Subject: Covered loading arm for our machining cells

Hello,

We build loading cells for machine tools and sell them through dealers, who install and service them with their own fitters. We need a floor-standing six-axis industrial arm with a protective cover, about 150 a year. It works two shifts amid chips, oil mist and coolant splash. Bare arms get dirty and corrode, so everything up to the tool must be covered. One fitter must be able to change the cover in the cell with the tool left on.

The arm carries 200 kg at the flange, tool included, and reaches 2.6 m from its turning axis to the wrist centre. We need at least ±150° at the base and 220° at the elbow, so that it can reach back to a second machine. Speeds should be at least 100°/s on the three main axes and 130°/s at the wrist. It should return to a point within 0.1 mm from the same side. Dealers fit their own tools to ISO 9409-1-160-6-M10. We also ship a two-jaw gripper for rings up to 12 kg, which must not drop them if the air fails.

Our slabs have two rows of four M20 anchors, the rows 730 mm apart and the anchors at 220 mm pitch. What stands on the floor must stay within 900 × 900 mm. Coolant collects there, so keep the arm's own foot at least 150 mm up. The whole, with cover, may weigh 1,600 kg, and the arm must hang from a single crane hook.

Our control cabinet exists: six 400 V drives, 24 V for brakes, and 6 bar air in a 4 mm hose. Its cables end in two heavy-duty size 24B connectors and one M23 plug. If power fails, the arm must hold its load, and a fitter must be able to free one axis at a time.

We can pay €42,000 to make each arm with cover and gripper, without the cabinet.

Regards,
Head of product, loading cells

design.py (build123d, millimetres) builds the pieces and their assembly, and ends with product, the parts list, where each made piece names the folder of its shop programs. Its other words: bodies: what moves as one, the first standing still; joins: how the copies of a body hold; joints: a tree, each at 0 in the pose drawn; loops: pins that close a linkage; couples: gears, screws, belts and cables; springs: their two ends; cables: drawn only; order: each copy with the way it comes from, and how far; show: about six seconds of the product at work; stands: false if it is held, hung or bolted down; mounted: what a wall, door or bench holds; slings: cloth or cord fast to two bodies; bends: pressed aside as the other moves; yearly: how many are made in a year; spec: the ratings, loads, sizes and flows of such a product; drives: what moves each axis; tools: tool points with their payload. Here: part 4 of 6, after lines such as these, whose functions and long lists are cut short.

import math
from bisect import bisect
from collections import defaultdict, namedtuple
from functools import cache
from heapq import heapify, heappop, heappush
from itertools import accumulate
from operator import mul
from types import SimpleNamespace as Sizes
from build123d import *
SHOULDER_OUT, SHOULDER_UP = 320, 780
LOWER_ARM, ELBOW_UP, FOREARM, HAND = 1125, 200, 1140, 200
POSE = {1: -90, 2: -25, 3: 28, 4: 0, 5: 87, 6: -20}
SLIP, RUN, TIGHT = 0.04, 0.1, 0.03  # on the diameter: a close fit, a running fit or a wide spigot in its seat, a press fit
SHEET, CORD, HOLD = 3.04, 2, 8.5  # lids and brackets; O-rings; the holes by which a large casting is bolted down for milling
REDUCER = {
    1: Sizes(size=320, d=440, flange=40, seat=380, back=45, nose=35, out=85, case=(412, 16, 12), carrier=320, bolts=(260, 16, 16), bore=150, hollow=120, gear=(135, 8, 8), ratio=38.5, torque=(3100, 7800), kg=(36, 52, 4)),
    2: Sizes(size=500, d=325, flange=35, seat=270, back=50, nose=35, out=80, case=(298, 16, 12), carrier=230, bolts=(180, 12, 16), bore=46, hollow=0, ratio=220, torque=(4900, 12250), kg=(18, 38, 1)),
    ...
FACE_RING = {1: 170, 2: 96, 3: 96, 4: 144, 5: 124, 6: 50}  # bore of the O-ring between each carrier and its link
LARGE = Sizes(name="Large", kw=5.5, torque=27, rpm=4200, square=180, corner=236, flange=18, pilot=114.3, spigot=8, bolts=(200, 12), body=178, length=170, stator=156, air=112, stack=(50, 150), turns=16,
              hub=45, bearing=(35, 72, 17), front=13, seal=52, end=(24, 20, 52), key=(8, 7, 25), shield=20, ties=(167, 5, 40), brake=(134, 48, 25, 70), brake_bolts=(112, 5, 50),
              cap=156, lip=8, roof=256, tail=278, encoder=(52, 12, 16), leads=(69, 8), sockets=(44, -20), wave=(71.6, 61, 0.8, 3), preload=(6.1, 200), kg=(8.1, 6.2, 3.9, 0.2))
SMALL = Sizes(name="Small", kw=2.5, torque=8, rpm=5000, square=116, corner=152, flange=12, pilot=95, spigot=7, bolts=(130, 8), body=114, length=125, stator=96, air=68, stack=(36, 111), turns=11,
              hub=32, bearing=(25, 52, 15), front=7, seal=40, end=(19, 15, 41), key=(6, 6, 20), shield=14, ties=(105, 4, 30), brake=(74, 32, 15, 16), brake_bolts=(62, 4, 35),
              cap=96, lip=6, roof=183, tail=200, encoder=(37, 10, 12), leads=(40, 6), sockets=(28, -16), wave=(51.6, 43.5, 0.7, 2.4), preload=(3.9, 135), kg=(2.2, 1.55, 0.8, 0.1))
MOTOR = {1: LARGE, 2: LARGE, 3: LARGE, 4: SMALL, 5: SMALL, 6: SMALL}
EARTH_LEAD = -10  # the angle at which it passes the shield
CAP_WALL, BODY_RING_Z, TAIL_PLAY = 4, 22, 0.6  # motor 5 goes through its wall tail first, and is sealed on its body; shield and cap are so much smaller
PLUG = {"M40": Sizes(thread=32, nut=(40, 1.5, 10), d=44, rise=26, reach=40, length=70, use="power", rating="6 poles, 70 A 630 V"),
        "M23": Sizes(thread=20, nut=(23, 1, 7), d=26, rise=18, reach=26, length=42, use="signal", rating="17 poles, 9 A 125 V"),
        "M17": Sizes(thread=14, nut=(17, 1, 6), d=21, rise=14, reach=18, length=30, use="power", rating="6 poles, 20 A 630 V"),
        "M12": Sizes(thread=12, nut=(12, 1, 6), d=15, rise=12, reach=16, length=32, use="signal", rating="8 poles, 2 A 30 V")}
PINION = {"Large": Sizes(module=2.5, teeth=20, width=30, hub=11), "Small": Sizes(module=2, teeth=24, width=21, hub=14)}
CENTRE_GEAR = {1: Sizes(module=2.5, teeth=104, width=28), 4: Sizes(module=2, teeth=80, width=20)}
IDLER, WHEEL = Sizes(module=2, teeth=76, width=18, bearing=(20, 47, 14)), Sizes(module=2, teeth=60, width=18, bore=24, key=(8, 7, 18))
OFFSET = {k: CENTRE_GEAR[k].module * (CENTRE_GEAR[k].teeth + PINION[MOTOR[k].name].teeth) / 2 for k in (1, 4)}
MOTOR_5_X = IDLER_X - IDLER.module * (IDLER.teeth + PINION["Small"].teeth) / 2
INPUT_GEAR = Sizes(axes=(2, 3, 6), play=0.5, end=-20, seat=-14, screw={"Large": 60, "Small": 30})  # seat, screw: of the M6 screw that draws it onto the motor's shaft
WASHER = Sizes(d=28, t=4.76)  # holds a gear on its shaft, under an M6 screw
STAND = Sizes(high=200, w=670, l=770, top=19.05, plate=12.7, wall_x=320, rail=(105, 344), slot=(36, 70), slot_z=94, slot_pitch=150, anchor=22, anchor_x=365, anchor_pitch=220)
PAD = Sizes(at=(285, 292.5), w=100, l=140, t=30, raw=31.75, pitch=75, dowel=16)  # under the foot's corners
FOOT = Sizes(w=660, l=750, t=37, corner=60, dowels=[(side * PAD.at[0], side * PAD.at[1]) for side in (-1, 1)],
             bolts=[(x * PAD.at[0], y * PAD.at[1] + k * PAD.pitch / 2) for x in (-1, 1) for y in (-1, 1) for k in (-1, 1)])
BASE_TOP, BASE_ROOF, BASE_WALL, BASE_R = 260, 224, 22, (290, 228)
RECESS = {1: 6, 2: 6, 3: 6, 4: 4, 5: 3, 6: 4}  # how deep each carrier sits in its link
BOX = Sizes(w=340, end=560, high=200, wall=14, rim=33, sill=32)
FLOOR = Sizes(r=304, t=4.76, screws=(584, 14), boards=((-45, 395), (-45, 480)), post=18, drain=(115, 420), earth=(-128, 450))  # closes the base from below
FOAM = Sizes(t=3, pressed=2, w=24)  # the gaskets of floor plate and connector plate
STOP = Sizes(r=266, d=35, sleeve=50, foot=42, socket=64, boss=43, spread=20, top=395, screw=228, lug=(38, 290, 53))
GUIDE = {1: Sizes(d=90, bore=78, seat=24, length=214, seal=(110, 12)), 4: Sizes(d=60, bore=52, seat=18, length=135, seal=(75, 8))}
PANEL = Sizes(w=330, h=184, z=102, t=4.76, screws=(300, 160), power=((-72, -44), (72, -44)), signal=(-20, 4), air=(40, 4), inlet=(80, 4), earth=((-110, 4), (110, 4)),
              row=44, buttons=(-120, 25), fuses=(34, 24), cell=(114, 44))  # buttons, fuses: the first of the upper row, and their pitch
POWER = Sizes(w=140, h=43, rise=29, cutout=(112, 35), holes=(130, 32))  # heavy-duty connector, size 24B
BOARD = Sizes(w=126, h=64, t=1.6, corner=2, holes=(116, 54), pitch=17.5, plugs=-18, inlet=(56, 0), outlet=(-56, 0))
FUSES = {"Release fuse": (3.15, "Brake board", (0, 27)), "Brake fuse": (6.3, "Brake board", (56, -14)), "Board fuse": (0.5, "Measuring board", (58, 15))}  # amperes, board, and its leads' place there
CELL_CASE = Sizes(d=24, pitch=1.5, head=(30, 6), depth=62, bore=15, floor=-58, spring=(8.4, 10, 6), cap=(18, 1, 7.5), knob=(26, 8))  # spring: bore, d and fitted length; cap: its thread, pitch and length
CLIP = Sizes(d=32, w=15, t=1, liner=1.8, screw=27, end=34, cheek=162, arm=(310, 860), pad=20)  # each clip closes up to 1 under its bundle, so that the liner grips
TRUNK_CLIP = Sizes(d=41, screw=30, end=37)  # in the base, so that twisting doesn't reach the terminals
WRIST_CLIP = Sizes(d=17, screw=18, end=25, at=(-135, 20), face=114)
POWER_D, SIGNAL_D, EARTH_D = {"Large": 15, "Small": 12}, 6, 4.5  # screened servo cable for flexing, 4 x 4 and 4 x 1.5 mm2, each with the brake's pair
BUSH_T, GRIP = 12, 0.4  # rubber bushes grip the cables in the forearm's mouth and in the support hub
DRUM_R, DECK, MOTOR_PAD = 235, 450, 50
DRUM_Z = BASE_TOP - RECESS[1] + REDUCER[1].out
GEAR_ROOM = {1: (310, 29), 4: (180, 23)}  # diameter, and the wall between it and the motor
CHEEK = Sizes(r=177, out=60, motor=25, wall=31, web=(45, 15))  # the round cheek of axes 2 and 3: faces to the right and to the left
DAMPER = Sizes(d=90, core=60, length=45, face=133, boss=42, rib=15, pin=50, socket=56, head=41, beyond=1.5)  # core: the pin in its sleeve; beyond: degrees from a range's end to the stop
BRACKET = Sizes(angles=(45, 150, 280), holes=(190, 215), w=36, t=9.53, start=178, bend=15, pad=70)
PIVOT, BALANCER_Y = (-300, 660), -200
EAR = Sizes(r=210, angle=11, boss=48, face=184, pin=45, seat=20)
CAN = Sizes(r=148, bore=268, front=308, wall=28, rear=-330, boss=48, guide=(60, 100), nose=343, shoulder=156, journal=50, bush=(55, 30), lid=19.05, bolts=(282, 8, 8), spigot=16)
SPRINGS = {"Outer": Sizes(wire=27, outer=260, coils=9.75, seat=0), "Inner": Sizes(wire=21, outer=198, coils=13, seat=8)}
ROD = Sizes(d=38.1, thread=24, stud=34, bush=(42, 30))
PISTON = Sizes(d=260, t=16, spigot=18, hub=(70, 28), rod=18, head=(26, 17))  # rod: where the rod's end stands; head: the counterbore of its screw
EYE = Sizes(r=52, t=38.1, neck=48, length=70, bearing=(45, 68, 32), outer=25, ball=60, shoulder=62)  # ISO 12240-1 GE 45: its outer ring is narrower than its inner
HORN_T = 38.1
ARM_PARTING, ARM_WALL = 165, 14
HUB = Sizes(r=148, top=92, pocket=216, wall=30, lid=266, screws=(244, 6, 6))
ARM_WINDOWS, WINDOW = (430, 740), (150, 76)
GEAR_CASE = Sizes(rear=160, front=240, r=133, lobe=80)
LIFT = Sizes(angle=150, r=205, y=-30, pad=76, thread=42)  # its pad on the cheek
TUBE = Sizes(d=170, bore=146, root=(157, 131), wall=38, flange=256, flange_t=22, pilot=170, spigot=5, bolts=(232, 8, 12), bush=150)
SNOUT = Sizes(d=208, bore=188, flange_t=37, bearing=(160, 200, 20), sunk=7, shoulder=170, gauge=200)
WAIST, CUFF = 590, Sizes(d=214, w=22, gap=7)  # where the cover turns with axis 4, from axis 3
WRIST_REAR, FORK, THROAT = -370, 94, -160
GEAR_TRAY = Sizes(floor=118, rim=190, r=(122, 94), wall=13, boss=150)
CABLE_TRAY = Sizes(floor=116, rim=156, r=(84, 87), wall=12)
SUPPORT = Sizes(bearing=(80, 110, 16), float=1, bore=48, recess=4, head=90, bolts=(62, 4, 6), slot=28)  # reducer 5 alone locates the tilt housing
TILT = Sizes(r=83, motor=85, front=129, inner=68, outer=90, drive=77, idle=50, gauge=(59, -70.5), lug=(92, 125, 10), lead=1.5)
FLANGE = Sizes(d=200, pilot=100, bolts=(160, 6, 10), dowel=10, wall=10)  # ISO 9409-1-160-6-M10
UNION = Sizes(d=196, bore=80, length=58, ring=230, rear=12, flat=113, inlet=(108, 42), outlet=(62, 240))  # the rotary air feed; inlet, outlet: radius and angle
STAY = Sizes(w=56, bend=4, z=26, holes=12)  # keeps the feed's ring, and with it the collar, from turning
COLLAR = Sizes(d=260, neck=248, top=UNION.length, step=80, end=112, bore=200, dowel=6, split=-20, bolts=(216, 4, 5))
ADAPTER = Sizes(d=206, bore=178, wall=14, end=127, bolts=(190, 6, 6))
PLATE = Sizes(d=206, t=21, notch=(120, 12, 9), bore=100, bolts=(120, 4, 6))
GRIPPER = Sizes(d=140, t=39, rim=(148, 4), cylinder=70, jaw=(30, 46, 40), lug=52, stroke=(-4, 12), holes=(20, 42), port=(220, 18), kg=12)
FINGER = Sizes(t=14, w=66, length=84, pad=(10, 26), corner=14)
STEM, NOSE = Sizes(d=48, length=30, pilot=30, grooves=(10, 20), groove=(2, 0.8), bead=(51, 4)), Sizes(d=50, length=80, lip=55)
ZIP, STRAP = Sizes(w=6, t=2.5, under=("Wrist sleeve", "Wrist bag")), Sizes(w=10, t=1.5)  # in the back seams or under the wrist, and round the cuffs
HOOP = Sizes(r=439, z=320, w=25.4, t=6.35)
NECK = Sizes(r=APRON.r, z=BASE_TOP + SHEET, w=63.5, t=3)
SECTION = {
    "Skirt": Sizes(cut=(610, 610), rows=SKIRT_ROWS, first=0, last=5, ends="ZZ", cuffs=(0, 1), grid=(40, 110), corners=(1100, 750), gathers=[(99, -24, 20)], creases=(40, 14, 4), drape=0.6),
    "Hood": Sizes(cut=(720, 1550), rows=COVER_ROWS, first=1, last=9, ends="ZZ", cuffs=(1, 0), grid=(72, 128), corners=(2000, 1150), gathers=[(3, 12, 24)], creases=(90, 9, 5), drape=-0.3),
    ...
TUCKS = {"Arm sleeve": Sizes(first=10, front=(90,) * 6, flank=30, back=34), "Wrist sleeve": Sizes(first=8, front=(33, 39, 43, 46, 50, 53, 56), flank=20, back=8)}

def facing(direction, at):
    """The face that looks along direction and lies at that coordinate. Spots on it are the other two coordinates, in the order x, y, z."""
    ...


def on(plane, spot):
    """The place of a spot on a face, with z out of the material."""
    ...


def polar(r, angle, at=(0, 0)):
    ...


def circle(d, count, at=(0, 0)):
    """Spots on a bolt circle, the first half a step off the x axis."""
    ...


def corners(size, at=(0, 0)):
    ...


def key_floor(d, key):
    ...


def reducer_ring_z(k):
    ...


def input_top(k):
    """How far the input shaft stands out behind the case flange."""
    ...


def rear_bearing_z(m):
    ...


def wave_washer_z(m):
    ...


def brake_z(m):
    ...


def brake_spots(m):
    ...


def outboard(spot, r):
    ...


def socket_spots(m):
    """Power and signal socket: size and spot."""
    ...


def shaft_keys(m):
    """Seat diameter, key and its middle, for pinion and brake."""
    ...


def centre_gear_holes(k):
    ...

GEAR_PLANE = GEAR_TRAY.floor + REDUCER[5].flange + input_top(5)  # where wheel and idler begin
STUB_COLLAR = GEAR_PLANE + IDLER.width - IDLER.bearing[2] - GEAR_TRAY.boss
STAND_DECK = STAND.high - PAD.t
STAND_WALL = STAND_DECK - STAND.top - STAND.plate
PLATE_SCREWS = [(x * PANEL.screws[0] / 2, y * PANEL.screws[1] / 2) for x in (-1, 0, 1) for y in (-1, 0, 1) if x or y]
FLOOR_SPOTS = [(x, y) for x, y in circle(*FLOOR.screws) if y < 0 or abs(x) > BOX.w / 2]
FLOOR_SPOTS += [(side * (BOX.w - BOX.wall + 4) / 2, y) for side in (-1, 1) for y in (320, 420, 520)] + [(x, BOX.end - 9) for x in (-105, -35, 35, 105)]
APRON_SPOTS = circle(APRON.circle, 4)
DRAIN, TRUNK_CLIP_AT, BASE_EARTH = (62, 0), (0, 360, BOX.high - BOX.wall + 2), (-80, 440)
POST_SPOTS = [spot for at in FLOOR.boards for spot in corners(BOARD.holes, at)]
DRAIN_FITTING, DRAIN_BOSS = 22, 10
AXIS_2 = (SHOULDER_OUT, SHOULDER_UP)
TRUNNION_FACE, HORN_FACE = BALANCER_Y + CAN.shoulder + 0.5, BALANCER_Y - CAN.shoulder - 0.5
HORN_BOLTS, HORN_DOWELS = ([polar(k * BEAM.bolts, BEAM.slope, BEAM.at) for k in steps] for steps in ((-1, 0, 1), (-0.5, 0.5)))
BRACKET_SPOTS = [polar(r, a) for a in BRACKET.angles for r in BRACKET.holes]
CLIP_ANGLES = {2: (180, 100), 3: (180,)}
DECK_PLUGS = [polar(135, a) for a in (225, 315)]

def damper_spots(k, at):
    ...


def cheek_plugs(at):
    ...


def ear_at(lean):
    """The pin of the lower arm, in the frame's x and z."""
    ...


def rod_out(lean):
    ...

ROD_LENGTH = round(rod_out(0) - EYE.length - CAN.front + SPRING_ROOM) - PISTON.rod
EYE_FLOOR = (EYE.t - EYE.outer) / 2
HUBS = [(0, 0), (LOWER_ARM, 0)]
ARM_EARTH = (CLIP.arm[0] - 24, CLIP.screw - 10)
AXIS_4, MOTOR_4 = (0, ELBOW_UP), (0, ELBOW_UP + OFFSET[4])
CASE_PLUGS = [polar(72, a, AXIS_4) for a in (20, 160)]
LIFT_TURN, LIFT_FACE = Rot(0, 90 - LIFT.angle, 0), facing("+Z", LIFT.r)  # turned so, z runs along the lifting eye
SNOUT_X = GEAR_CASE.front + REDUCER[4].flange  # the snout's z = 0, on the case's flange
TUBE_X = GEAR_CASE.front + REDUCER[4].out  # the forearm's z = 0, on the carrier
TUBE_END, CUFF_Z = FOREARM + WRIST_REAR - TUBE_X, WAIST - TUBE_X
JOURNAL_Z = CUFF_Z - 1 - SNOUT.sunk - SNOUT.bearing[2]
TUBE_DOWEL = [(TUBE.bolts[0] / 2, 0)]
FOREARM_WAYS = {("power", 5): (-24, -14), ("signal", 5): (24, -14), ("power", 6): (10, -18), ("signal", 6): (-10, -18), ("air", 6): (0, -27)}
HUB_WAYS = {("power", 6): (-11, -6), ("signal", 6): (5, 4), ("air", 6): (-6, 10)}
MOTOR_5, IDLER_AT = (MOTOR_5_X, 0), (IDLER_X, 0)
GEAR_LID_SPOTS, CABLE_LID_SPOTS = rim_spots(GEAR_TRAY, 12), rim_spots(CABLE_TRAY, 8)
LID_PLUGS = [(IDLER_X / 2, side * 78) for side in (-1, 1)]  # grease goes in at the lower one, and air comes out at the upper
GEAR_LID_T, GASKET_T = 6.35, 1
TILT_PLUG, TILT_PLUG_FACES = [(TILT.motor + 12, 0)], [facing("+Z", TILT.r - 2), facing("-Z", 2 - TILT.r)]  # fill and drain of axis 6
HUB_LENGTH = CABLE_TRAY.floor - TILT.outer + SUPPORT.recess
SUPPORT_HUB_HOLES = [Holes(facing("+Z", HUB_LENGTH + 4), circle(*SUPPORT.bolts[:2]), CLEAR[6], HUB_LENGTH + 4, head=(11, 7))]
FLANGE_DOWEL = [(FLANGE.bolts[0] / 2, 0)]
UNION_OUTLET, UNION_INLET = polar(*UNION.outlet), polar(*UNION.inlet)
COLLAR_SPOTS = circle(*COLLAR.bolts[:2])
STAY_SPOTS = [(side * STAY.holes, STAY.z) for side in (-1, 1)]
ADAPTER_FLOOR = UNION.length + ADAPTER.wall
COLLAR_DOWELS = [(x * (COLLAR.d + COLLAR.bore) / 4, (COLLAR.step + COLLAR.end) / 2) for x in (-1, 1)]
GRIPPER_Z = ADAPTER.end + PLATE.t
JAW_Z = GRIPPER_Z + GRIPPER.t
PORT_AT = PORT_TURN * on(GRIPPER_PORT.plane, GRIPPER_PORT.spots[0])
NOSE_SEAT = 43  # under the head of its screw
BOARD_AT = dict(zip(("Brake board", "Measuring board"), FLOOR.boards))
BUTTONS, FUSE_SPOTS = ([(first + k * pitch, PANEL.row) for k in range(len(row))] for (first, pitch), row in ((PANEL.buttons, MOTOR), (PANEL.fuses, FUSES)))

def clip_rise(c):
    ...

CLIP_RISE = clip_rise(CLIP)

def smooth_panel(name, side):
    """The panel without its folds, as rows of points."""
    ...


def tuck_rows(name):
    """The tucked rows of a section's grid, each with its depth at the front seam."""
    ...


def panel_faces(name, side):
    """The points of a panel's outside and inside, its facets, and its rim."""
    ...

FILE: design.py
def make_hidden_zip(name):
    """In a tucked section the chain lies behind the seam, and runs in and out of the tucks with it."""
    s, under = SECTION[name], name in ZIP.under
    rows = panel_faces(name, 1)[1]
    seam = [Vector(x, z) for x, _, z in (row[0 if under else -1] for row in rows[3 * s.cuffs[0]:])]
    normals = [(b - a).normalized().rotate(Axis.Z, -90 if under else 90) for a, b in zip(seam, seam[1:])]
    back = [p + (m + n) * (ZIP.t / (1 + m.dot(n))) for p, m, n in zip(seam, normals[:1] + normals, normals + normals[-1:])]
    for end in (0, -1):
        back[end] = Vector(seam[end].X, back[end].Y) if s.ends[end] == "X" else Vector(back[end].X, seam[end].Y)
    with BuildPart() as part:
        with BuildSketch(Plane.XZ):
            Polygon(*(tuple(p)[:2] for p in [*seam, *back[::-1]]), align=None)
        extrude(amount=ZIP.w / 2, both=True)
    return part.part


def zip_length(name):
    """As long as its seam."""
    j = 0 if name in ZIP.under else -1
    seam = [row[j] for row in smooth_panel(name, 1)]
    return int(round(sum(map(math.dist, seam, seam[1:])) + sum(2 * (front, TUCKS[name].back)[j] for front in tuck_rows(name).values()), -1))


# ================================================================ Where everything goes, in the order of assembly

def placed(origin, z, x):
    return Plane(origin, x_dir=x, z_dir=z).location


def way(place, direction=(0, 0, 1)):
    return [round(v, 6) for v in (place * Pos(direction)).position - place.position]


def point(place, spot=(0, 0, 0)):
    return [round(v, 3) for v in (place * Pos(spot)).position]


X, Y, Z, FLIP = Vector(1, 0, 0), Vector(0, 1, 0), Vector(0, 0, 1), Rot(180, 0, 0)
BASE = Pos(0, 0, STAND.high)
LINK = {1: BASE * Rot(0, 0, POSE[1] - 90)}
LINK[2] = LINK[1] * Pos(SHOULDER_OUT, 0, SHOULDER_UP) * Rot(0, POSE[2], 0)
LINK[3] = LINK[2] * Pos(0, 0, LOWER_ARM) * Rot(0, POSE[3], 0)
LINK[4] = LINK[3] * Pos(FOREARM, 0, ELBOW_UP) * Rot(POSE[4], 0, 0)
LINK[5] = LINK[4] * Rot(0, POSE[5], 0)
LINK[6] = LINK[5] * Pos(HAND, 0, 0) * Rot(POSE[6], 0, 0)
BODY = ["base", "frame", "lower arm", "elbow", "forearm", "wrist", "hand"]
AXIS = {1: Z, 2: Y, 3: Y, 4: X, 5: Y, 6: X}

# Each reducer's case and carrier: the link that carries it, and its place
CASE = {1: (1, LINK[1] * Pos(0, 0, DRUM_Z)), 2: (1, LINK[1] * placed((SHOULDER_OUT, -CHEEK.out, SHOULDER_UP), Y, X)), 3: (3, LINK[3] * placed((0, -CHEEK.out, 0), Y, X)),
        4: (3, LINK[3] * placed((GEAR_CASE.front, 0, ELBOW_UP), -X, Z)), 5: (4, LINK[4] * placed((0, -GEAR_TRAY.floor - REDUCER[5].flange, 0), -Y, X)), 6: (5, LINK[5] * placed((TILT.front, 0, 0), -X, Z))}
CARRIER = {1: (0, BASE * Pos(0, 0, DRUM_Z)), 2: (2, LINK[2] * placed((0, -CHEEK.out, 0), Y, X)), 3: (2, LINK[2] * placed((0, -CHEEK.out, LOWER_ARM), Y, X)),
           4: (4, LINK[4] * placed((GEAR_CASE.front - FOREARM, 0, 0), -X, Z)), 5: (5, LINK[5] * placed((0, -GEAR_TRAY.floor - REDUCER[5].flange, 0), -Y, X)), 6: (6, LINK[6] * placed((TILT.front - HAND, 0, 0), -X, Z))}
MOTOR_AT = {1: LINK[1] * Pos(0, OFFSET[1], DECK) * Rot(0, 0, 90), 2: CASE[2][1] * Pos(0, 0, CHEEK.out + CHEEK.motor) * Rot(0, 0, 90), 3: CASE[3][1] * Pos(0, 0, CHEEK.out + CHEEK.motor) * Rot(0, 0, 90),
            4: LINK[3] * placed((GEAR_CASE.rear, *MOTOR_4), -X, Y), 5: LINK[4] * placed((MOTOR_5_X, -GEAR_TRAY.floor - SMALL.flange, 0), Y, -Z), 6: LINK[5] * placed((TILT.motor, 0, 0), -X, Z)}
PINION_TURN = {1: 180 / PINION["Large"].teeth, 4: 180 / PINION["Small"].teeth}  # half a pitch, so that the teeth mesh
STAGE = {1: CENTRE_GEAR[1].teeth / PINION["Large"].teeth, 4: CENTRE_GEAR[4].teeth / PINION["Small"].teeth, 5: WHEEL.teeth / PINION["Small"].teeth}
RATIO = {k: g.ratio * STAGE.get(k, 1) for k, g in REDUCER.items()}

PLACES, BODIES, JOINS, COPY = defaultdict(list), {name: [] for name in BODY}, [], {}


def copy(piece, body, place):
    PLACES[piece].append(place)
    BODIES.setdefault(body, []).append(name := f"{piece}-{len(PLACES[piece])}")
    return name


def join(how, a, *others):
    JOINS.extend([a, b, how] for b in others)


class Bench:
    """A group that is built aside, or the whole. Each call is one step; a piece comes along its own z, from that side."""

    def __init__(self, name):
        self.name, self.steps = name, []

    def bring(self, copies, direction, travel, **words):
        self.steps.append({"put": copies, **({"from": direction, "travel": travel} if self.steps else {}), **words})
        return copies[0]

    def put(self, piece, body, place, travel=100, along=Z):
        return self.bring([copy(piece, body, place)], way(place, along if travel > 0 else -along), abs(travel))

    def round_corner(self, copies, *moves):
        self.steps.append({"put": copies, "path": list(moves)})

    def several(self, piece, body, places, travel):
        copies = [copy(piece, body, place) for place in places]
        self.bring(copies, way(places[0], Z if travel > 0 else -Z), abs(travel))
        return copies

    def unit(self, parts, travel):
        """The parts of one bought unit: piece, body, place."""
        copies = [copy(*part) for part in parts]
        self.bring(copies, way(parts[0][2], Z if travel > 0 else -Z), abs(travel))
        return copies

    def screws(self, d, length, body, place, plane, spots):
        """Their heads bear on that face of the piece at place."""
        return self.several(f"Screw M{d}x{length}", body, [place * on(plane, spot) for spot in spots], length + 5)

    def screws_from_aside(self, d, length, body, place, plane, spots):
        """Where something stands over them: each half of the ring comes from its own side."""
        for side in (-1, 1):
            places = [place * on(plane, spot) for spot in spots if spot[1] * side > 0]
            self.round_corner([copy(f"Screw M{d}x{length}", body, p) for p in places], way(places[0], Z * (length + 5)), way(place, Y * 300 * side))

    def bearing(self, name, turning, standing, place, travel):
        return self.unit([(f"{name} inner ring", turning, place), (f"{name} outer ring", standing, place)], travel)

    def mount(self, group, place, travel, along=Z):
        self.steps.append({"group": group.name, "steps": group.steps})
        self.bring([f"@{group.name}"], way(place, along if travel > 0 else -along), abs(travel)) if len(self.steps) > 1 else self.steps.append({"put": [f"@{group.name}"]})


def hold_gear(bench, body, place):
    """An end washer and its screw; place lies on the gear and looks away from it."""
    bench.put("End washer", body, place, 30)
    bench.screws(6, 16, body, place, facing("+Z", WASHER.t), [(0, 0)])


def plug_in(bench, k):
    m, body = MOTOR[k], BODY[CASE[k][0]]
    for plug, spot in socket_spots(m):
        COPY[PLUG[plug].use, k] = bench.put(f"Plug {plug}", body, MOTOR_AT[k] * Pos(*spot, m.tail) * placed((0, PLUG[plug].reach, PLUG[plug].rise), Y, X), 120)


def motor(k):
    m, at, body, rotor, b = MOTOR[k], MOTOR_AT[k], BODY[CASE[k][0]], f"rotor {k}", Bench(f"motor {k}")
    size, spun, far = m.name, at * Rot(0, 0, PINION_TURN.get(k, 0)), m.tail + 80
    housing = b.put(f"{size} motor housing", body, at)
    front = b.bearing(f"{size} bearing", rotor, body, at * Pos(0, 0, m.front), far)
    COPY["motor", k] = stator, stack = b.unit([(f"{size} stator", body, at), (f"{size} rotor", rotor, spun)], far)
    shaft = b.put(f"{size} motor shaft", rotor, spun, far)
    rear = b.bearing(f"{size} bearing", rotor, body, at * Pos(0, 0, rear_bearing_z(m)), far)
    b.put(f"{size} wave washer", body, at * Pos(0, 0, wave_washer_z(m)), far)
    b.put(f"{size} motor shield", body, at, far)
    seal = b.put(f"{size} shaft seal", body, at * Pos(0, 0, 7 - m.spigot) * FLIP, 70)  # open to the gear room, and on before the key
    for (d, key, z), name in zip(shaft_keys(m), (f"{size} shaft key", f"{size} brake key")):
        join("press", shaft, b.put(name, rotor, spun * Pos(key_floor(d, key), 0, z), 20, X))
    b.unit([(f"{size} brake", body, at), (f"{size} brake disc", rotor, spun)], far)
    b.screws(*m.brake_bolts[1:], body, at, facing("+Z", brake_z(m) + m.brake[1] - m.brake_bolts[1] - 2), brake_spots(m))
    encoder = b.unit([(f"{size} encoder stator", body, at), (f"{size} encoder rotor", rotor, spun)], 40)
    cap = b.put(f"{size} motor cap", body, at, far)
    b.screws(*m.ties[1:], body, at, facing("+Z", m.length + m.shield + m.lip), circle(m.ties[0], 4))
    for plug, spot in socket_spots(m):
        b.put(f"Socket {plug}", body, at * Pos(*spot, m.tail), 30)
    if m is SMALL:
        plug_in(b, k)
    join("glue", housing, stator), join("glue", shaft, stack, encoder[1]), join("glue", cap, encoder[0])  # epoxy: warm aluminium grows out of a press fit
    join("press", housing, seal), join("press", shaft, front[0], rear[0])
    if k == 5:
        b.put("Motor body O-ring", body, at * Pos(0, 0, BODY_RING_Z), far)
    else:
        b.bring([copy(f"{size} motor O-ring", body, at * Pos(0, 0, 0.5 - m.spigot / 2))], way(at, -Z), 70)
    if k in STAGE:
        COPY["pinion", k] = b.put(f"{size} pinion", rotor, spun, -60)
        hold_gear(b, rotor, spun * Pos(0, 0, -m.end[2] - 0.5) * FLIP)
    else:
        COPY["pinion", k] = COPY["input", k] = b.put(f"Reducer {k} input", rotor, gear := at * Pos(0, 0, -input_top(k) - m.end[1]), -60)
        b.screws(6, INPUT_GEAR.screw[size], rotor, gear, facing("-Z", INPUT_GEAR.seat), [(0, 0)])
    join("press", shaft, COPY["pinion", k])
    return b


def fit_motor(bench, k):
    m, at = MOTOR[k], MOTOR_AT[k]
    bench.mount(motor(k), at, -300 if k == 5 else 120)
    bench.screws(m.bolts[1], {6: 20}.get(k, 35 if m is LARGE else 25), BODY[CASE[k][0]], at, facing("-Z", 0) if k == 5 else facing("+Z", m.flange), circle(m.bolts[0], 4))
    if m is LARGE:  # its power plug lies over one of these screws
        plug_in(bench, k)


def reducer(k):
    """The reducer with its O-rings."""
    g, (link, at), b = REDUCER[k], CASE[k], Bench(f"reducer {k}")
    body = BODY[link]
    parts = b.unit([(f"Reducer {k} case", body, at), (f"Reducer {k} carrier", BODY[CARRIER[k][0]], CARRIER[k][1]), *[(f"Reducer {k} input", f"input {k}", at)] * (k in STAGE)], 0)
    COPY.update(zip((("case", k), ("carrier", k), ("input", k)), parts))
    b.put(f"O-ring {g.seat}", body, at * Pos(0, 0, reducer_ring_z(k)), -60 if k == 5 else 60)
    b.put(f"Face ring {FACE_RING[k]}", BODY[CARRIER[k][0]], CARRIER[k][1] * Pos(0, 0, 0.3 * CORD - g.out), -20)
    return b


def fit_centre_gear(bench, k):
    gear = CASE[k][1] * Pos(0, 0, input_top(k))
    COPY["gear", k] = bench.put(f"Centre gear {k}", f"input {k}", gear, 30 if k == 1 else 70)
    bench.screws(REDUCER[k].gear[2], 30 if k == 1 else 20, f"input {k}", gear, *centre_gear_holes(k)[0][:2])


def bolt_case(bench, k, length, under=0, spots=None):
    """under: what else the screws hold."""
    g, (link, at) = REDUCER[k], CASE[k]
    bench.screws(g.case[2], length, BODY[link], at, facing("+Z", 0) if k == 5 else facing("-Z", -g.flange - under), spots or circle(*g.case[:2]))


def fit_reducer(bench, k, length, spots=None):
    b = reducer(k)
    if REDUCER[k].hollow:
        fit_centre_gear(b, k)
    bench.mount(b, CASE[k][1], 150 if k == 5 else -150)
    bolt_case(bench, k, length, spots=spots)


def bolt_carrier(bench, k, length, grip):
    g, (link, at) = REDUCER[k], CARRIER[k]
    bench.screws(g.bolts[2], length, BODY[link], at, facing("+Z", grip - g.out) if hasattr(g, "through") else facing("-Z", -g.out - grip), circle(*g.bolts[:2]))


def cheek_clips(k):
    """Where the clips stand on a cheek; their bundle runs along y."""
    return [CASE[k][1] * Pos(0, 0, CHEEK.out + CHEEK.motor) * Rot(0, 0, -a) * Pos(CLIP.cheek, 0) * Rot(0, 0, 180) for a in CLIP_ANGLES[k]]


def fit_clips(bench, body, places):
    for place in places:
        bench.put("Harness clip", body, place, 30)
        bench.screws(6, 12, body, place, facing("+Z", 2 * CLIP.t), [(CLIP.screw, 0)])


def dress_cheek(bench, k, at):
    link, body = LINK[CASE[k][0]], BODY[CASE[k][0]]
    for boss in (link * on(facing("-Y", -DAMPER.face), spot) for spot in damper_spots(k, at)):
        join("glue", bench.put("Buffer pin", body, boss, 60), bench.put("Buffer sleeve", body, boss, 60))
        bench.screws(10, 80, body, boss, facing("+Z", DAMPER.length - DAMPER.head), [(0, 0)])
    bench.several("Oil plug", body, [link * on(facing("+Y", CHEEK.motor), spot) for spot in cheek_plugs(at)], 20)
    fit_clips(bench, body, cheek_clips(k))


def stand():
    b, low, t = Bench("stand"), STAND.plate + STAND_WALL / 2, STAND.plate
    top = b.put("Stand top", "base", Pos(0, 0, STAND_DECK - STAND.top))
    sides = [b.put("Stand side", "base", placed((x * STAND.wall_x - t / 2, 0, low), X, Y), -30, Y) for x in (-1, 1)]
    ends = [b.put("Stand end", "base", placed((0, y * PAD.at[1] + t / 2, low), -Y, X), -160, Y) for y in (-1, 1)]  # between the bolts
    pads = b.several("Stand pad", "base", [Pos(*spot, STAND_DECK) for spot in corners([2 * v for v in PAD.at])], 30)
    join("weld", top, *sides, *ends, *pads)
    for x, side in zip((-1, 1), sides):
        COPY["rail", x] = b.put("Stand rail", "base", Pos(x * STAND.rail[1], 0, 0) * Rot(0, 0, 90 - 90 * x), -30)
        join("weld", side, *ends, COPY["rail", x])
    for pad, pin, spot in zip(pads[::3], ("Dowel 16x50", "Diamond pin"), FOOT.dowels):
        join("press", pad, b.put(pin, "base", placed((*spot, STAND_DECK), Z, (*spot, 0)), 40))
    return b


CONNECTORS, FLOOR_AT = BASE * placed((0, BOX.end + FOAM.pressed, PANEL.z), Y, -X), BASE * Pos(0, 0, -FOAM.pressed - FLOOR.t)
BOARD_PLACE = {name: FLOOR_AT * Pos(*at, FLOOR.post) for name, at in BOARD_AT.items()}
DRAIN_AT, BULKHEAD_AT = BASE * on(facing("-Z", BASE_ROOF), DRAIN), FLOOR_AT * Pos(*FLOOR.drain) * FLIP
BASE_EARTH_AT, FLOOR_EARTH_AT = BASE * on(facing("-Z", TRUNK_CLIP_AT[2]), BASE_EARTH), FLOOR_AT * Pos(*FLOOR.earth, FLOOR.t)

def earth_screw(bench, body, place, length):
    """It holds the ring terminals of earth leads and nothing else, on a spot that is masked from the paint."""
    bench.put("Earth washer", body, place, 30)
    bench.screws(6, length, body, place, facing("+Z", 1.6), [(0, 0)])


def connectors():
    b, outside = Bench("connector plate"), CONNECTORS * Pos(0, 0, PANEL.t)
    b.put("Connector plate", "base", CONNECTORS)
    for name, at in zip(("Main power socket", "Power socket"), PANEL.power):
        b.put(name, "base", outside * Pos(*at), 30)
        b.screws(4, 10, "base", outside, facing("+Z", 5), corners(POWER.holes, at))
    b.put("Socket M23", "base", outside * Pos(*PANEL.signal) * Rot(0, 0, 90), 30)
    b.put("Air fitting", "base", outside * Pos(*PANEL.air), 30)
    b.put("Release socket", "base", outside * Pos(*PANEL.inlet), 30)
    b.several("Release button", "base", [outside * Pos(*spot) for spot in BUTTONS], 40)
    for name, spot in zip(FUSES, FUSE_SPOTS):
        b.put(name, "base", outside * Pos(*spot), 40)
    b.put("Cell case", "base", case := outside * Pos(*PANEL.cell), 70)
    b.put("Cell spring", "base", seat := case * Pos(0, 0, CELL_CASE.floor), 70)
    b.put("Back-up cell", "base", seat * Pos(0, 0, CELL_CASE.spring[2]), 70), b.put("Cell cap", "base", case * Pos(0, 0, CELL_CASE.head[1]), 20)
    for spot in PANEL.earth:
        earth_screw(b, "base", CONNECTORS * Pos(*spot) * FLIP, 8)
    b.put("Panel gasket", "base", CONNECTORS * Pos(0, 0, -FOAM.t), -40)
    return b


def floor():
    b = Bench("floor")
    join("press", b.put("Floor plate", "base", FLOOR_AT), *b.several("Standoff", "base", [FLOOR_AT * Pos(*spot) for spot in POST_SPOTS], -30))
    for name, place in BOARD_PLACE.items():
        b.put(name, "base", place, 30)
    b.screws(3, 8, "base", FLOOR_AT, facing("+Z", FLOOR.post + BOARD.t), POST_SPOTS)
    earth_screw(b, "base", FLOOR_EARTH_AT, 8)
    b.put("Drain bulkhead", "base", BULKHEAD_AT, 40), b.put("Oil plug", "base", BULKHEAD_AT * Pos(0, 0, DRAIN_BOSS), 20)
    b.put("Floor gasket", "base", FLOOR_AT * Pos(0, 0, FLOOR.t), 40)
    return b


TRUNK_CLIP_PLACE = BASE * Pos(TRUNK_CLIP_AT) * FLIP


def pedestal():
    """Base and turning frame; they are bolted together from beneath."""
    b, ring, top = Bench("pedestal"), Bench("apron"), Bench("frame")
    COPY["base"] = b.put("Base", "base", BASE)
    tube, pin = BASE * Pos(0, 0, BASE_TOP - RECESS[1]), BASE * Pos(0, STOP.r, BASE_TOP - STOP.socket)
    join("glue", COPY["base"], b.put("Guide tube 1", "base", tube, 40))  # retaining compound, which seals it too
    b.put("Drain fitting", "base", DRAIN_AT, 20), earth_screw(b, "base", BASE_EARTH_AT, 12)
    b.put("Trunk clip", "base", TRUNK_CLIP_PLACE, 30), b.screws(6, 12, "base", TRUNK_CLIP_PLACE, facing("+Z", 2 * CLIP.t), [(TRUNK_CLIP.screw, 0)])
    join("weld", ring.put("Apron", "base", BASE * Pos(0, 0, BASE_TOP)), ring.put("Neck hoop", "base", BASE * Pos(0, 0, NECK.z), 30))
    b.mount(ring, BASE, 240)
    b.screws(6, 16, "base", BASE, facing("+Z", NECK.z), APRON_SPOTS)
    join("glue", b.put("Stop pin", "base", pin, 90), b.put("Stop sleeve", "base", BASE * Pos(0, STOP.r, DRUM_Z), 70))
    b.put("Set screw", "base", BASE * on(facing("+Y", STOP.r + (STOP.foot - RUN) / 2 - 1 + 20), (0, STOP.screw)), 30)
    frame = top.put("Frame", "frame", LINK[1])
    brackets = top.several("Hoop bracket", "frame", [LINK[1] * Rot(0, 0, a) * Pos(0, 0, DECK) for a in BRACKET.angles], 600)
    top.screws(8, 20, "frame", LINK[1], facing("+Z", DECK + BRACKET.t), BRACKET_SPOTS)
    join("weld", top.put("Hem hoop", "frame", BASE * Pos(0, 0, HOOP.z), -60), *brackets)
    fit_reducer(top, 1, 60)
    b.mount(top, BASE, 260)
    bolt_carrier(b, 1, 55, BASE_TOP - RECESS[1] - BASE_ROOF)
    join("press", frame, b.put("Seal 90", "frame", LINK[1] * Pos(0, 0, DECK) * FLIP, -40))
    b.several("Oil plug", "frame", [LINK[1] * Pos(*spot, DECK) for spot in DECK_PLUGS], 20)
    b.mount(floor(), BASE, -60)
    b.screws(5, 16, "base", FLOOR_AT, facing("-Z", 0), FLOOR_SPOTS)
    b.mount(connectors(), CONNECTORS, 60)
    b.screws(6, 16, "base", CONNECTORS, facing("+Z", PANEL.t), PLATE_SCREWS)
    return b


EAR_AT = ear_at(POSE[2])
ROD_WAY = Vector(EAR_AT[0] - PIVOT[0], 0, EAR_AT[1] - PIVOT[1]).normalized()
CAN_AT = LINK[1] * placed((PIVOT[0], BALANCER_Y, PIVOT[1]), ROD_WAY, Y.cross(ROD_WAY))
ROD_AT = CAN_AT * Pos(0, 0, rod_out(POSE[2]) - EYE.length)
PISTON_AT = ROD_AT * Pos(0, 0, -PISTON.rod - ROD_LENGTH)
EAR_PIN = LINK[1] * placed((EAR_AT[0], -EAR.face, EAR_AT[1]), -Y, ROD_WAY)
EYE_AT = EAR_PIN * Pos(0, 0, -BALANCER_Y - EAR.face - EYE.t / 2)
ARM = LINK[2] * placed((0, -ARM_PARTING, 0), -Y, Z)
ARM_CLIPS = [ARM * placed((x, -10, -CLIP.pad), -Z, Y) for x in CLIP.arm]
ARM_EARTH_AT = ARM * on(facing("-Z", -CLIP.pad), ARM_EARTH)


def lower_arm():
    b = Bench("lower arm")
    join("glue", b.put("Lower arm", "lower arm", ARM), *b.several("Window liner", "lower arm", [ARM * Pos(x, 0) for x in ARM_WINDOWS], -40))
    fit_clips(b, "lower arm", ARM_CLIPS), earth_screw(b, "lower arm", ARM_EARTH_AT, 12)
    return b


def fit_balancer(bench):
    b, inner, eye, horn = Bench("balancer"), Bench("piston"), Bench("eye"), Bench("horn")
    can = b.put("Balancer can", "can", CAN_AT)
    join("press", can, *(b.put("Rod bush", "can", CAN_AT * Pos(0, 0, z), travel) for z, travel in ((CAN.guide[1] + 2, -480), (CAN.nose - ROD.bush[1] - 2, 80))))
    for name, s in SPRINGS.items():
        b.put(f"{name} spring", "can", PISTON_AT * Pos(0, 0, s.seat), -660)
    inner.put("Balancer rod", "rod", ROD_AT), inner.put("Piston", "rod", PISTON_AT, -40), inner.screws(16, 50, "rod", PISTON_AT, facing("-Z", PISTON.head[1] - PISTON.t), [(0, 0)])
    b.mount(inner, CAN_AT, -780)
    b.put("Can lid", "can", CAN_AT * Pos(0, 0, CAN.rear - CAN.lid), -30)
    b.screws(8, 35, "can", CAN_AT, facing("-Z", CAN.rear - CAN.lid), circle(*CAN.bolts[:2]))
    join("press", eye.put("Rod eye", "rod", EYE_AT), eye.bearing("Eye bearing", "lower arm", "rod", EAR_PIN, 50)[1])
    eye.put("Circlip", "rod", EYE_AT * Pos(0, 0, EYE_FLOOR + EYE.outer), 20)
    b.mount(eye, CAN_AT, 50)
    join("press", "Frame-1", bench.put("Trunnion bush", "frame", LINK[1] * placed((PIVOT[0], TRUNNION_FACE, PIVOT[1]), Y, X), -50))
    bench.mount(b, EAR_PIN, 320)
    bench.put("Ear pin", "lower arm", EAR_PIN, 80)
    bench.screws(16, 80, "lower arm", EAR_PIN, facing("+Z", EYE.bearing[2] + 7), [(0, 0)])
    at = LINK[1] * placed((0, HORN_FACE, 0), -Y, X)
    join("press", "Frame-1", *bench.several("Dowel 16x50", "frame", [at * Pos(*spot, -25) for spot in HORN_DOWELS], 40))
    join("press", horn.put("Horn", "frame", at), horn.put("Trunnion bush", "frame", at * Pos(*PIVOT), 50))
    bench.mount(horn, at, 60)
    bench.screws(20, 70, "frame", at, facing("+Z", HORN_T), HORN_BOLTS)


TUBE_AT, SNOUT_AT = LINK[4] * placed((TUBE_X - FOREARM, 0, 0), X, Z), LINK[3] * placed((SNOUT_X, 0, ELBOW_UP), X, Z)
FOREARM_BUSH = TUBE_AT * Pos(0, 0, TUBE_END + TUBE.spigot - BUSH_T)


def forearm():
    """With its bearing, the snout and reducer 4, whose carrier is bolted on before the centre gear hides the screws."""
    b, g = Bench("forearm"), REDUCER[4]
    tube = b.put("Forearm", "forearm", TUBE_AT)
    join("glue", tube, b.put("Guide tube 4", "forearm", TUBE_AT * Pos(0, 0, -TUBE.spigot) * FLIP, 40))
    join("press", tube, b.put("Dowel 10x24", "forearm", TUBE_AT * Pos(*TUBE_DOWEL[0], TUBE_END - 12), 30), b.put("Forearm bush", "forearm", FOREARM_BUSH, 30))
    join("press", tube, b.bearing("Snout bearing", "forearm", "elbow", TUBE_AT * Pos(0, 0, JOURNAL_Z), -460)[0])
    b.put("Snout", "elbow", SNOUT_AT, -480)
    b.mount(reducer(4), CASE[4][1], 170)
    bolt_carrier(b, 4, 90, g.out + g.back - g.bolts[2] - 2), fit_centre_gear(b, 4)
    return b


def elbow():
    b = Bench("elbow")
    housing = b.put("Elbow housing", "elbow", LINK[3])
    join("press", housing, b.put("Seal 60", "elbow", LINK[3] * placed((GEAR_CASE.rear + GEAR_ROOM[4][1] - 1 - GUIDE[4].seal[1], 0, ELBOW_UP), X, Z), 90))
    b.mount(forearm(), TUBE_AT, 160)
    b.screws_from_aside(REDUCER[4].case[2], 80, "elbow", SNOUT_AT, facing("+Z", SNOUT.flange_t), circle(*REDUCER[4].case[:2]))
    fit_motor(b, 4)
    b.several("Oil plug", "elbow", [LINK[3] * on(facing("-X", GEAR_CASE.rear), spot) for spot in CASE_PLUGS], 20)
    b.put("Eye bolt", "elbow", LINK[3] * LIFT_TURN * on(LIFT_FACE, (0, LIFT.y)), 50)
    fit_reducer(b, 3, 55), dress_cheek(b, 3, (0, 0)), fit_motor(b, 3)
    return b


TOOL, RING_AT = LINK[6] * placed((0, 0, 0), X, Z), LINK[5] * placed((HAND, 0, 0), X, Y)
COLLAR_AT = RING_AT * Rot(0, 0, COLLAR.split)
HUB_BUSH = LINK[5] * placed((0, CABLE_TRAY.floor - SUPPORT.bearing[2], 0), Y, X)
WRIST_CLIP_PLACE = LINK[4] * placed((WRIST_CLIP.at[0], WRIST_CLIP.face, WRIST_CLIP.at[1]), Y, Z)


def wrist():
    b, tilt, idler = Bench("wrist"), Bench("tilt housing"), Bench("idler")
    housing, right, left = b.put("Wrist housing", "forearm", LINK[4]), LINK[4] * placed((0, 0, 0), -Y, X), LINK[5] * placed((0, 0, 0), Y, X)
    stayed = [(x, y) for x, y in circle(*REDUCER[6].case[:2]) if y > 0 and abs(x) < STAY.w / 2]
    tilt.put("Tilt housing", "wrist", LINK[5]), fit_reducer(tilt, 6, 35, [spot for spot in circle(*REDUCER[6].case[:2]) if spot not in stayed]), fit_motor(tilt, 6)
    tilt.put("Stay", "wrist", RING_AT, 40), bolt_case(tilt, 6, 40, SHEET, stayed)
    for plane in TILT_PLUG_FACES:
        tilt.put("Oil plug", "wrist", LINK[5] * on(plane, TILT_PLUG[0]), 20)
    flange = tilt.put("Tool flange", "hand", TOOL, 30)
    bolt_carrier(tilt, 6, 25, FLANGE.wall)
    join("press", flange, tilt.put("Dowel 10x24", "hand", TOOL * Pos(*FLANGE_DOWEL[0], -11), 30))
    b.mount(tilt, LINK[5], 300, X)
    fit_reducer(b, 5, 35), bolt_carrier(b, 5, 70, REDUCER[5].out + REDUCER[5].back - 12)
    support, hub = Bench("support"), left * Pos(0, 0, TILT.outer - SUPPORT.recess)
    join("press", support.put("Support hub", "wrist", hub), support.bearing("Support bearing", "wrist", "forearm", HUB_BUSH, -40)[0], support.put("Hub bush", "wrist", HUB_BUSH, 40))
    b.mount(support, hub, 80), b.screws(6, 40, "wrist", hub, facing("+Z", HUB_LENGTH - 3), SUPPORT_HUB_HOLES[0].spots)
    b.put("Wrist clip", "forearm", WRIST_CLIP_PLACE, 40), b.screws(6, 12, "forearm", WRIST_CLIP_PLACE, facing("+Z", 2 * CLIP.t), [(WRIST_CLIP.screw, 0)])
    fit_motor(b, 5)
    wheel = right * Pos(0, 0, GEAR_PLANE)
    b.put("Wheel key", "input 5", wheel * Pos(key_floor(WHEEL.bore, WHEEL.key), 0, WHEEL.width / 2), 40)
    COPY["gear", 5] = b.put("Wheel", "input 5", wheel, 40)
    hold_gear(b, "input 5", wheel * Pos(0, 0, WHEEL.width))
    stub = right * Pos(*IDLER_AT, GEAR_TRAY.boss)
    b.put("Idler stub", "forearm", stub, 60)
    join("glue", idler.put("Idler", "idler", wheel * Pos(*IDLER_AT) * Rot(0, 0, 180 / IDLER.teeth)), idler.bearing("Idler bearing", "forearm", "idler", stub * Pos(0, 0, STUB_COLLAR), 30)[1])
    b.mount(idler, stub, 50)
    b.put("End washer", "forearm", top := stub * Pos(0, 0, STUB_COLLAR + IDLER.bearing[2]), 30), b.screws(6, 60, "forearm", top, facing("+Z", WASHER.t), [(0, 0)])
    b.put("Gasket", "forearm", right * Pos(0, 0, GEAR_TRAY.rim), 30)
    b.put("Gear lid", "forearm", lid := right * Pos(0, 0, GEAR_TRAY.rim + 0.85 * GASKET_T), 30)
    b.screws(5, 20, "forearm", lid, facing("+Z", GEAR_LID_T), GEAR_LID_SPOTS), b.several("Oil plug", "forearm", [lid * Pos(*spot, GEAR_LID_T) for spot in LID_PLUGS], 20)
    b.put("Cable lid", "forearm", lid := right * Pos(0, 0, -CABLE_TRAY.rim - SHEET), -30), b.screws(5, 16, "forearm", lid, facing("-Z", 0), CABLE_LID_SPOTS)
    return b


def air_feed():
    """With the adapter, and the collar on its ring."""
    b = Bench("air feed")
    rotor, _ = b.unit([("Air feed rotor", "hand", TOOL), ("Air feed ring", "wrist", RING_AT)], 0)
    join("press", rotor, b.put("Dowel 10x24", "hand", TOOL * Pos(*FLANGE_DOWEL[0], UNION.length - 12), 30))
    b.put("Port fitting", "wrist", RING_AT * Pos(*UNION_INLET, UNION.rear) * FLIP, 20), b.put("Port fitting", "hand", TOOL * Pos(*UNION_OUTLET, UNION.length), 20)
    b.put("Adapter", "hand", TOOL, 40)
    half = b.put("Collar half", "wrist", COLLAR_AT, 140, Y)
    join("press", half, *(pins := b.several("Dowel 6x20", "wrist", [COLLAR_AT * on(facing("-Y", 10), spot) for spot in COLLAR_DOWELS], 30)))
    join("press", b.put("Collar half", "wrist", COLLAR_AT * Rot(0, 0, 180), 140, Y), *pins)
    b.screws(COLLAR.bolts[2], 60, "wrist", COLLAR_AT, facing("-Z", UNION.rear), COLLAR_SPOTS)
    return b


def fit_tool(bench):
    b, jaws = Bench("gripper"), [TOOL * Rot(0, 0, a) for a in (0, 180)]
    bench.mount(air_feed(), TOOL, 60), bench.screws(10, 90, "hand", TOOL, facing("+Z", ADAPTER_FLOOR), circle(*FLANGE.bolts[:2]))
    bench.screws(6, 10, "wrist", RING_AT, facing("+X", UNION.flat + SHEET), STAY_SPOTS)
    b.put("Gripper plate", "hand", TOOL)
    b.unit([("Gripper body", "hand", TOOL), *(("Gripper jaw", f"jaw {k}", jaw) for k, jaw in enumerate(jaws, 1))], 90)
    b.screws(6, 35, "hand", TOOL, facing("-Z", ADAPTER.end - 3), circle(*PLATE.bolts[:2]))
    b.put("Elbow fitting", "hand", TOOL * PORT_AT, 30)
    b.put("Stem", "hand", TOOL * Pos(0, 0, JAW_Z), 100), b.put("Nose", "hand", nose := TOOL * Pos(0, 0, JAW_Z + STEM.length), 60), b.screws(10, 90, "hand", nose, facing("+Z", NOSE_SEAT), [(0, 0)])
    for k, jaw in enumerate(jaws, 1):
        b.put("Finger", f"jaw {k}", finger := jaw * placed((GRIPPER.jaw[1] + FINGER.t, 0, JAW_Z), -X, Z), -30)
        b.screws(6, 20, f"jaw {k}", finger, facing("-Z", 6.5), [(z, 0) for z in GRIPPER.holes])
    bench.mount(b, TOOL, 90), bench.screws(6, 30, "hand", TOOL, facing("+Z", GRIPPER_Z), circle(*ADAPTER.bolts[:2]))


SIDES = {"near": -1, "far": 1}
COVER_BODY = {"Skirt": "base", "Hood": "frame", "Arm sleeve": "lower arm", "Elbow bag": "elbow", "Wrist sleeve": "forearm", "Wrist bag": "wrist"}


def fit_cover(bench):
    for name, body in COVER_BODY.items():
        panels = [bench.put(f"{name} {side}", body, BASE, 700 * y, Y) for side, y in SIDES.items()]
        bench.steps.append({"put": [zipper := copy(f"{name} zip", body, BASE)], "in_place": "threaded"})
        join("sew", *panels), join("sew", zipper, *panels)
    for side in SIDES:
        panel = lambda name: f"{name} {side}-1"
        join("sew", panel("Arm sleeve"), panel("Hood"), panel("Elbow bag")), join("sew", panel("Wrist sleeve"), panel("Wrist bag"))
        for name, other in (("Hood", "Arm sleeve"), ("Arm sleeve", "Hood"), ("Elbow bag", "Arm sleeve"), ("Wrist bag", "Wrist sleeve")):
            join("sew", f"{name} zip-1", panel(other))
    waist = lambda side: TUBE_AT * Pos(0, 0, CUFF_Z + side * (CUFF.gap + CUFF.w + 6) / 2 - STRAP.w / 2)
    for name, band, place in (("Skirt", "Neck strap", BASE * Pos(0, 0, NECK.z + (NECK.w - STRAP.w) / 2)), ("Hood", "Hem strap", BASE * Pos(0, 0, HOOP.z + (HOOP.w - STRAP.w) / 2)), ("Wrist sleeve", "Cuff strap", waist(1)),
                              ("Elbow bag", "Waist flap", waist(-1)), ("Wrist bag", "Band clamp", COLLAR_AT * Pos(0, 0, COLLAR.top + 6) * Rot(0, 0, 180))):
        bench.steps.append({"put": [clamp := copy(band, COVER_BODY[name], place)], "in_place": "wound"})
        join("clamp", clamp, *(f"{name} {side}-1" for side in SIDES))


def robot():
    b = Bench("robot")
    b.mount(stand(), BASE, 0), b.mount(pedestal(), BASE, 60)
    for piece, z in (("Foot washer", FOOT.t), ("Foot bolt", FOOT.t + 4)):
        for side in (-1, 1):
            b.round_corner([copy(piece, "base", BASE * Pos(x, y, z)) for x, y in FOOT.bolts if x * side > 0], [0, 0, 75], [500 * side, 0, 0])
    fit_motor(b, 1), fit_reducer(b, 2, 55), dress_cheek(b, 2, AXIS_2)
    b.mount(lower_arm(), ARM, 80), bolt_carrier(b, 2, 55, HUB.wall - 4), fit_motor(b, 2)
    fit_balancer(b)
    b.mount(elbow(), ARM, -80), bolt_carrier(b, 3, 55, HUB.wall - 4)
    for hub in HUBS:
        b.put("Hub lid", "lower arm", lid := ARM * Pos(*hub, HUB.top), 30), b.screws(6, 16, "lower arm", lid, facing("+Z", SHEET), circle(*HUB.screws[:2]))
    b.mount(wrist(), TUBE_AT, 60)
    b.screws_from_aside(TUBE.bolts[2], 40, "forearm", TUBE_AT, facing("-Z", TUBE_END - TUBE.flange_t), circle(*TUBE.bolts[:2]))
    fit_tool(b), fit_cover(b)
    return b.steps


ORDER = robot()


# ================================================================ Cables

def via(link, spot, heading, place=None):
    """A point of a cable on that link, and its heading there; in the link's frame, or in that of place."""
    place = place or LINK.get(link, BASE)
    return [BODY[link], point(place, spot), way(place, Vector(heading).normalized())]


def through_clip(link, place, sign):
    return via(link, (0, 0, CLIP_RISE), (0, sign, 0), place)


def round_cheek(link, at, r, angle):
    """Passing clockwise in front of a cheek."""
    (x, z), (u, w) = polar(r, angle, at), polar(1, angle - 90)
    return via(link, (x, CHEEK.motor + CLIP_RISE, z), (u, 0, w))


def cable(d, finish, *points):
    return {"d": d, "finish": finish, "through": list(points)}


WINDOW_IN, WINDOW_OUT = ARM_WINDOWS
TO_FRAME = [via(0, (0, 0, clip_rise(TRUNK_CLIP)), Y, TRUNK_CLIP_PLACE), via(0, (0, 105, 95), -Y), via(0, (0, 0, 200), Z), via(1, (0, 0, 520), Z)]
# The bight of axis 2 is 570 long, and that of axis 3 is 800; their ranges ask 520 and 600.
TO_ARM = [*TO_FRAME, via(1, (75, 35, 650), (0.7, 0.2, 0.7)), through_clip(1, cheek_clips(2)[0], -1), round_cheek(1, AXIS_2, 168, 140), through_clip(1, cheek_clips(2)[1], -1),
          via(1, (410, 42, 962), (1, -0.15, 0.15)), via(1, (475, -35, 975), (0, -1, 0.1)), via(2, (110, -112, 190), (-1, -0.05, 0.5))]
TO_CHEEK = [*TO_ARM, through_clip(2, ARM_CLIPS[0], 1), via(2, (WINDOW_IN, -10, -14), (1, 0, 0.62), ARM), via(2, ((WINDOW_IN + WINDOW_OUT) / 2, -10, 36), X, ARM), via(2, (WINDOW_OUT, -10, -14), (1, 0, -0.62), ARM),
            through_clip(2, ARM_CLIPS[1], 1), via(2, (75, -108, 930), (1, 0.35, 0.15)), via(2, (150, -25, 905), (0, 0.9, -0.45)), via(2, (70, 48, 875), (-1, 0.1, 0.1)),
            round_cheek(3, (0, 0), 166, 228), through_clip(3, cheek_clips(3)[0], -1)]
TO_ELBOW = [*TO_CHEEK, via(3, (-105, 35, 170), (0.7, -0.15, 0.7))]
TRUNK = [*TO_ELBOW, via(3, (30, 0, 203), X), via(3, (130, 0, ELBOW_UP), X), via(4, (WRIST_REAR - 160, 0, 0), X)]
ROUTE = {1: TO_FRAME, 2: TO_FRAME, 3: TO_CHEEK, 4: TO_ELBOW, 5: TRUNK, 6: TRUNK, "arm": TO_ARM}  # how far each cable follows the trunk
# How the lines pack, as radius and angle: to 42 across up to the frame, and to 33 along the arm
LANE = {("power", 1): [(13.4, 171)], ("power", 2): [(13.4, 99)], ("signal", 1): [(17.9, 135)], ("signal", 2): [(17.9, 64)],
        ("power", 3): [(13.4, -121), (8.8, -121)], ("power", 4): [(3, 13), (10, 145)], ("power", 5): [(14.9, -65), (10.3, -26)], ("power", 6): [(14.8, -5), (10.3, 45)],
        ("signal", 3): [(17.9, 45), (13.3, -173)], ("signal", 4): [(17.9, 25), (13.3, 87)], ("signal", 5): [(17.9, -35), (13.3, -69)], ("signal", 6): [(12.2, 33), (1.9, 87)],
        ("earth", "arm"): [(13.1, 56), (14, 109)], ("air", 6): [(7.3, -78), (8.5, 94)]}


def lane(key):
    """A cable's points along the trunk, where it keeps its place in the bundle."""
    points, across = [], X
    for k, (body, at, heading) in enumerate(ROUTE[key[1]]):
        across = (across - Vector(heading) * across.dot(Vector(heading))).normalized()
        points.append([body, point(placed(at, heading, across), polar(*LANE[key][k >= len(TO_FRAME)])), heading])
    return points + [via(4, (*FOREARM_WAYS[key], z), Z, FOREARM_BUSH) for z in (0, BUSH_T) if key in FOREARM_WAYS]


TRAY_LANE = {"power": (0, 3, 8, 36), "signal": (0, -6, -9, 28), "air": (5.9, -2.5, -2, 20)}  # in the wrist's clip: up and across; across before it; and the radius of its bends at the hub
SPIRAL_R = 60


def bow(link, start, heading, onward, r, place=None):
    """A quarter circle, from start and heading until it heads onward."""
    angles = [(math.sin(a), math.cos(a)) for a in map(math.radians, (0, 30, 60, 90))]
    return [via(link, Vector(start) + (heading * s + onward * (1 - c)) * r, heading * c + onward * s, place) for s, c in angles]


def to_hub(kind):
    """Past motor 5 and through the tray's clip; then once round axis 5, like a clock spring, and down through the hub's bush."""
    (up, out, z, bend), (x, clip), (u, v) = TRAY_LANE[kind], WRIST_CLIP.at, HUB_WAYS[kind, 6]
    hole_x, hole_y, hole_z = point(LINK[4].inverse() * HUB_BUSH, (u, v, BUSH_T))
    y, r = WRIST_CLIP.face + clip_rise(WRIST_CLIP) + up, SPIRAL_R + out
    curl = (r + hole_z) / 2
    return [via(4, (-325, 44, z), (0.6, 0.8, 0)), via(4, (-270, 114, z), (0.8, 0.6, 0)), via(4, (-200, 130 + up, z + 6), X), via(4, (x, y, clip + out), X),
            *bow(4, (0, y, r), X, -Z, r)[:-1], *bow(4, (r, y, 0), -Z, -X, r)[:-1], *bow(4, (hole_x - bend, hole_y + bend, -r), -X, Z, curl)[:-1], *bow(4, (hole_x - bend - curl, hole_y + bend, curl - r), Z, X, curl)[:-1],
            *bow(4, (hole_x - bend, hole_y + bend, hole_z), X, -Y, bend)[:-1], via(5, (u, v, BUSH_T), -Z, HUB_BUSH), *bow(5, (u, v, 0), -Z, -X, bend, HUB_BUSH)]


def branch(k, side):
    """From the trunk to a motor's plug; side is 1 for power and -1 for signal."""
    m, link, at = MOTOR[k], CASE[k][0], MOTOR_AT[k]
    plug, (x, y) = socket_spots(m)[side < 0]
    p, bend = PLUG[plug], 3 * POWER_D[m.name]
    ways = {1: [via(1, (-70, 10 + 8 * side, 640), (-0.7, 0.1, 0.7)), via(1, (-160, 95 + 30 * side, 725), (-0.1, 0.9, 0.45))],
            2: [via(1, (105, 85, 630 - 15 * side), (0.6, 0.65, 0.45)), via(1, (160, 250, 755 - 40 * side), (0.1, 0.9, 0.3))],
            3: [via(3, (-75, 166 - 6 * side, 105), Z, at), via(3, (x / 2 - 12, 165 + 22 * side, m.tail - 45), (0.3, -0.05, 0.9), at)],
            4: [], 5: [via(4, (-326, 38, -24 * side), (0.5, 0.85, -0.1 * side))], 6: [*to_hub(p.use), *bow(5, (x, y + p.reach + p.length + bend, m.tail + p.rise - bend), Z, -Y, bend, at)[:-1]]}[k]
    return [*ways, via(link, (x, y + p.reach + p.length, m.tail + p.rise), -Y, at)]


def motor_leads(k):
    """Inside a motor: from the sockets to the three phases, the stator's earth, the thermistor (two cores), the brake (two) and the encoder (five)."""
    m, link, at = MOTOR[k], CASE[k][0], MOTOR_AT[k]
    (_, power), (_, signal) = socket_spots(m)
    spot = lambda of, r, z, heading=(0, 0, -1): via(link, (*outboard(of, r), z), heading, at)
    r, top, large = math.hypot(*power), m.tail - 8, m is LARGE
    d, angle = 2.4 if large else 1.8, math.degrees(math.atan2(power[1], power[0]))
    phases = [polar(r, angle + math.degrees(j * d / m.leads[0])) for j in (-1, 0, 1)]
    to_winding = lambda p: [spot(p, r + 3, top), *[spot(p, r + 11, m.roof - 4, (*outboard(p, 1), -0.9))] * large, spot(p, m.leads[0], brake_z(m) + m.brake[1] - 6), spot(p, m.leads[0], m.stack[1] + m.turns - 4)]
    return [*(cable(d, "orange plastic", *to_winding(p)) for p in phases), cable(d, "yellow plastic", spot(polar(r, angle + 8), r, top), *to_winding(polar(r, EARTH_LEAD))[1:]), cable(1.5, "white plastic", *to_winding(signal)),
            cable(2, "red plastic", spot(power, r - 2, top), spot(power, r - 2, brake_z(m) + m.brake[1])),
            cable(1.5, "blue plastic", spot(signal, r, top), spot(signal, r, m.roof + 1), spot(signal, (r + 0.4 * m.encoder[0]) / 2, m.roof - (12 if large else 8), (*outboard(signal, -1), 0)), spot(signal, 0.4 * m.encoder[0], m.roof, Z))]


def inside_plate(spot, z, heading=-Z):
    return via(0, (*spot, z), heading, CONNECTORS)


def on_board(name, spot, heading=-Z):
    return via(0, (*spot, BOARD.t), heading, BOARD_PLACE[name])


BACK, SCREW_TOP = PANEL.t - 14, 7.6
POLES = {k: (PANEL.power[k > 3][0] + 32 * ((k - 1) % 3 - 1), PANEL.power[0][1] - 5) for k in LINK}
AUXILIARY = [(PANEL.power[1][0] + 14 * (k - 3), PANEL.power[1][1] + 9) for k in range(7)]  # the contacts of the six brakes, and of their supplies


def jumper(d, finish, a, za, b, zb, reach):
    middle = [(u + v) / 2 for u, v in zip(a, b)]
    return cable(d, finish, inside_plate(a, za), inside_plate(middle, -reach, (b[0] - a[0], b[1] - a[1], 0)), inside_plate(b, zb, Z))
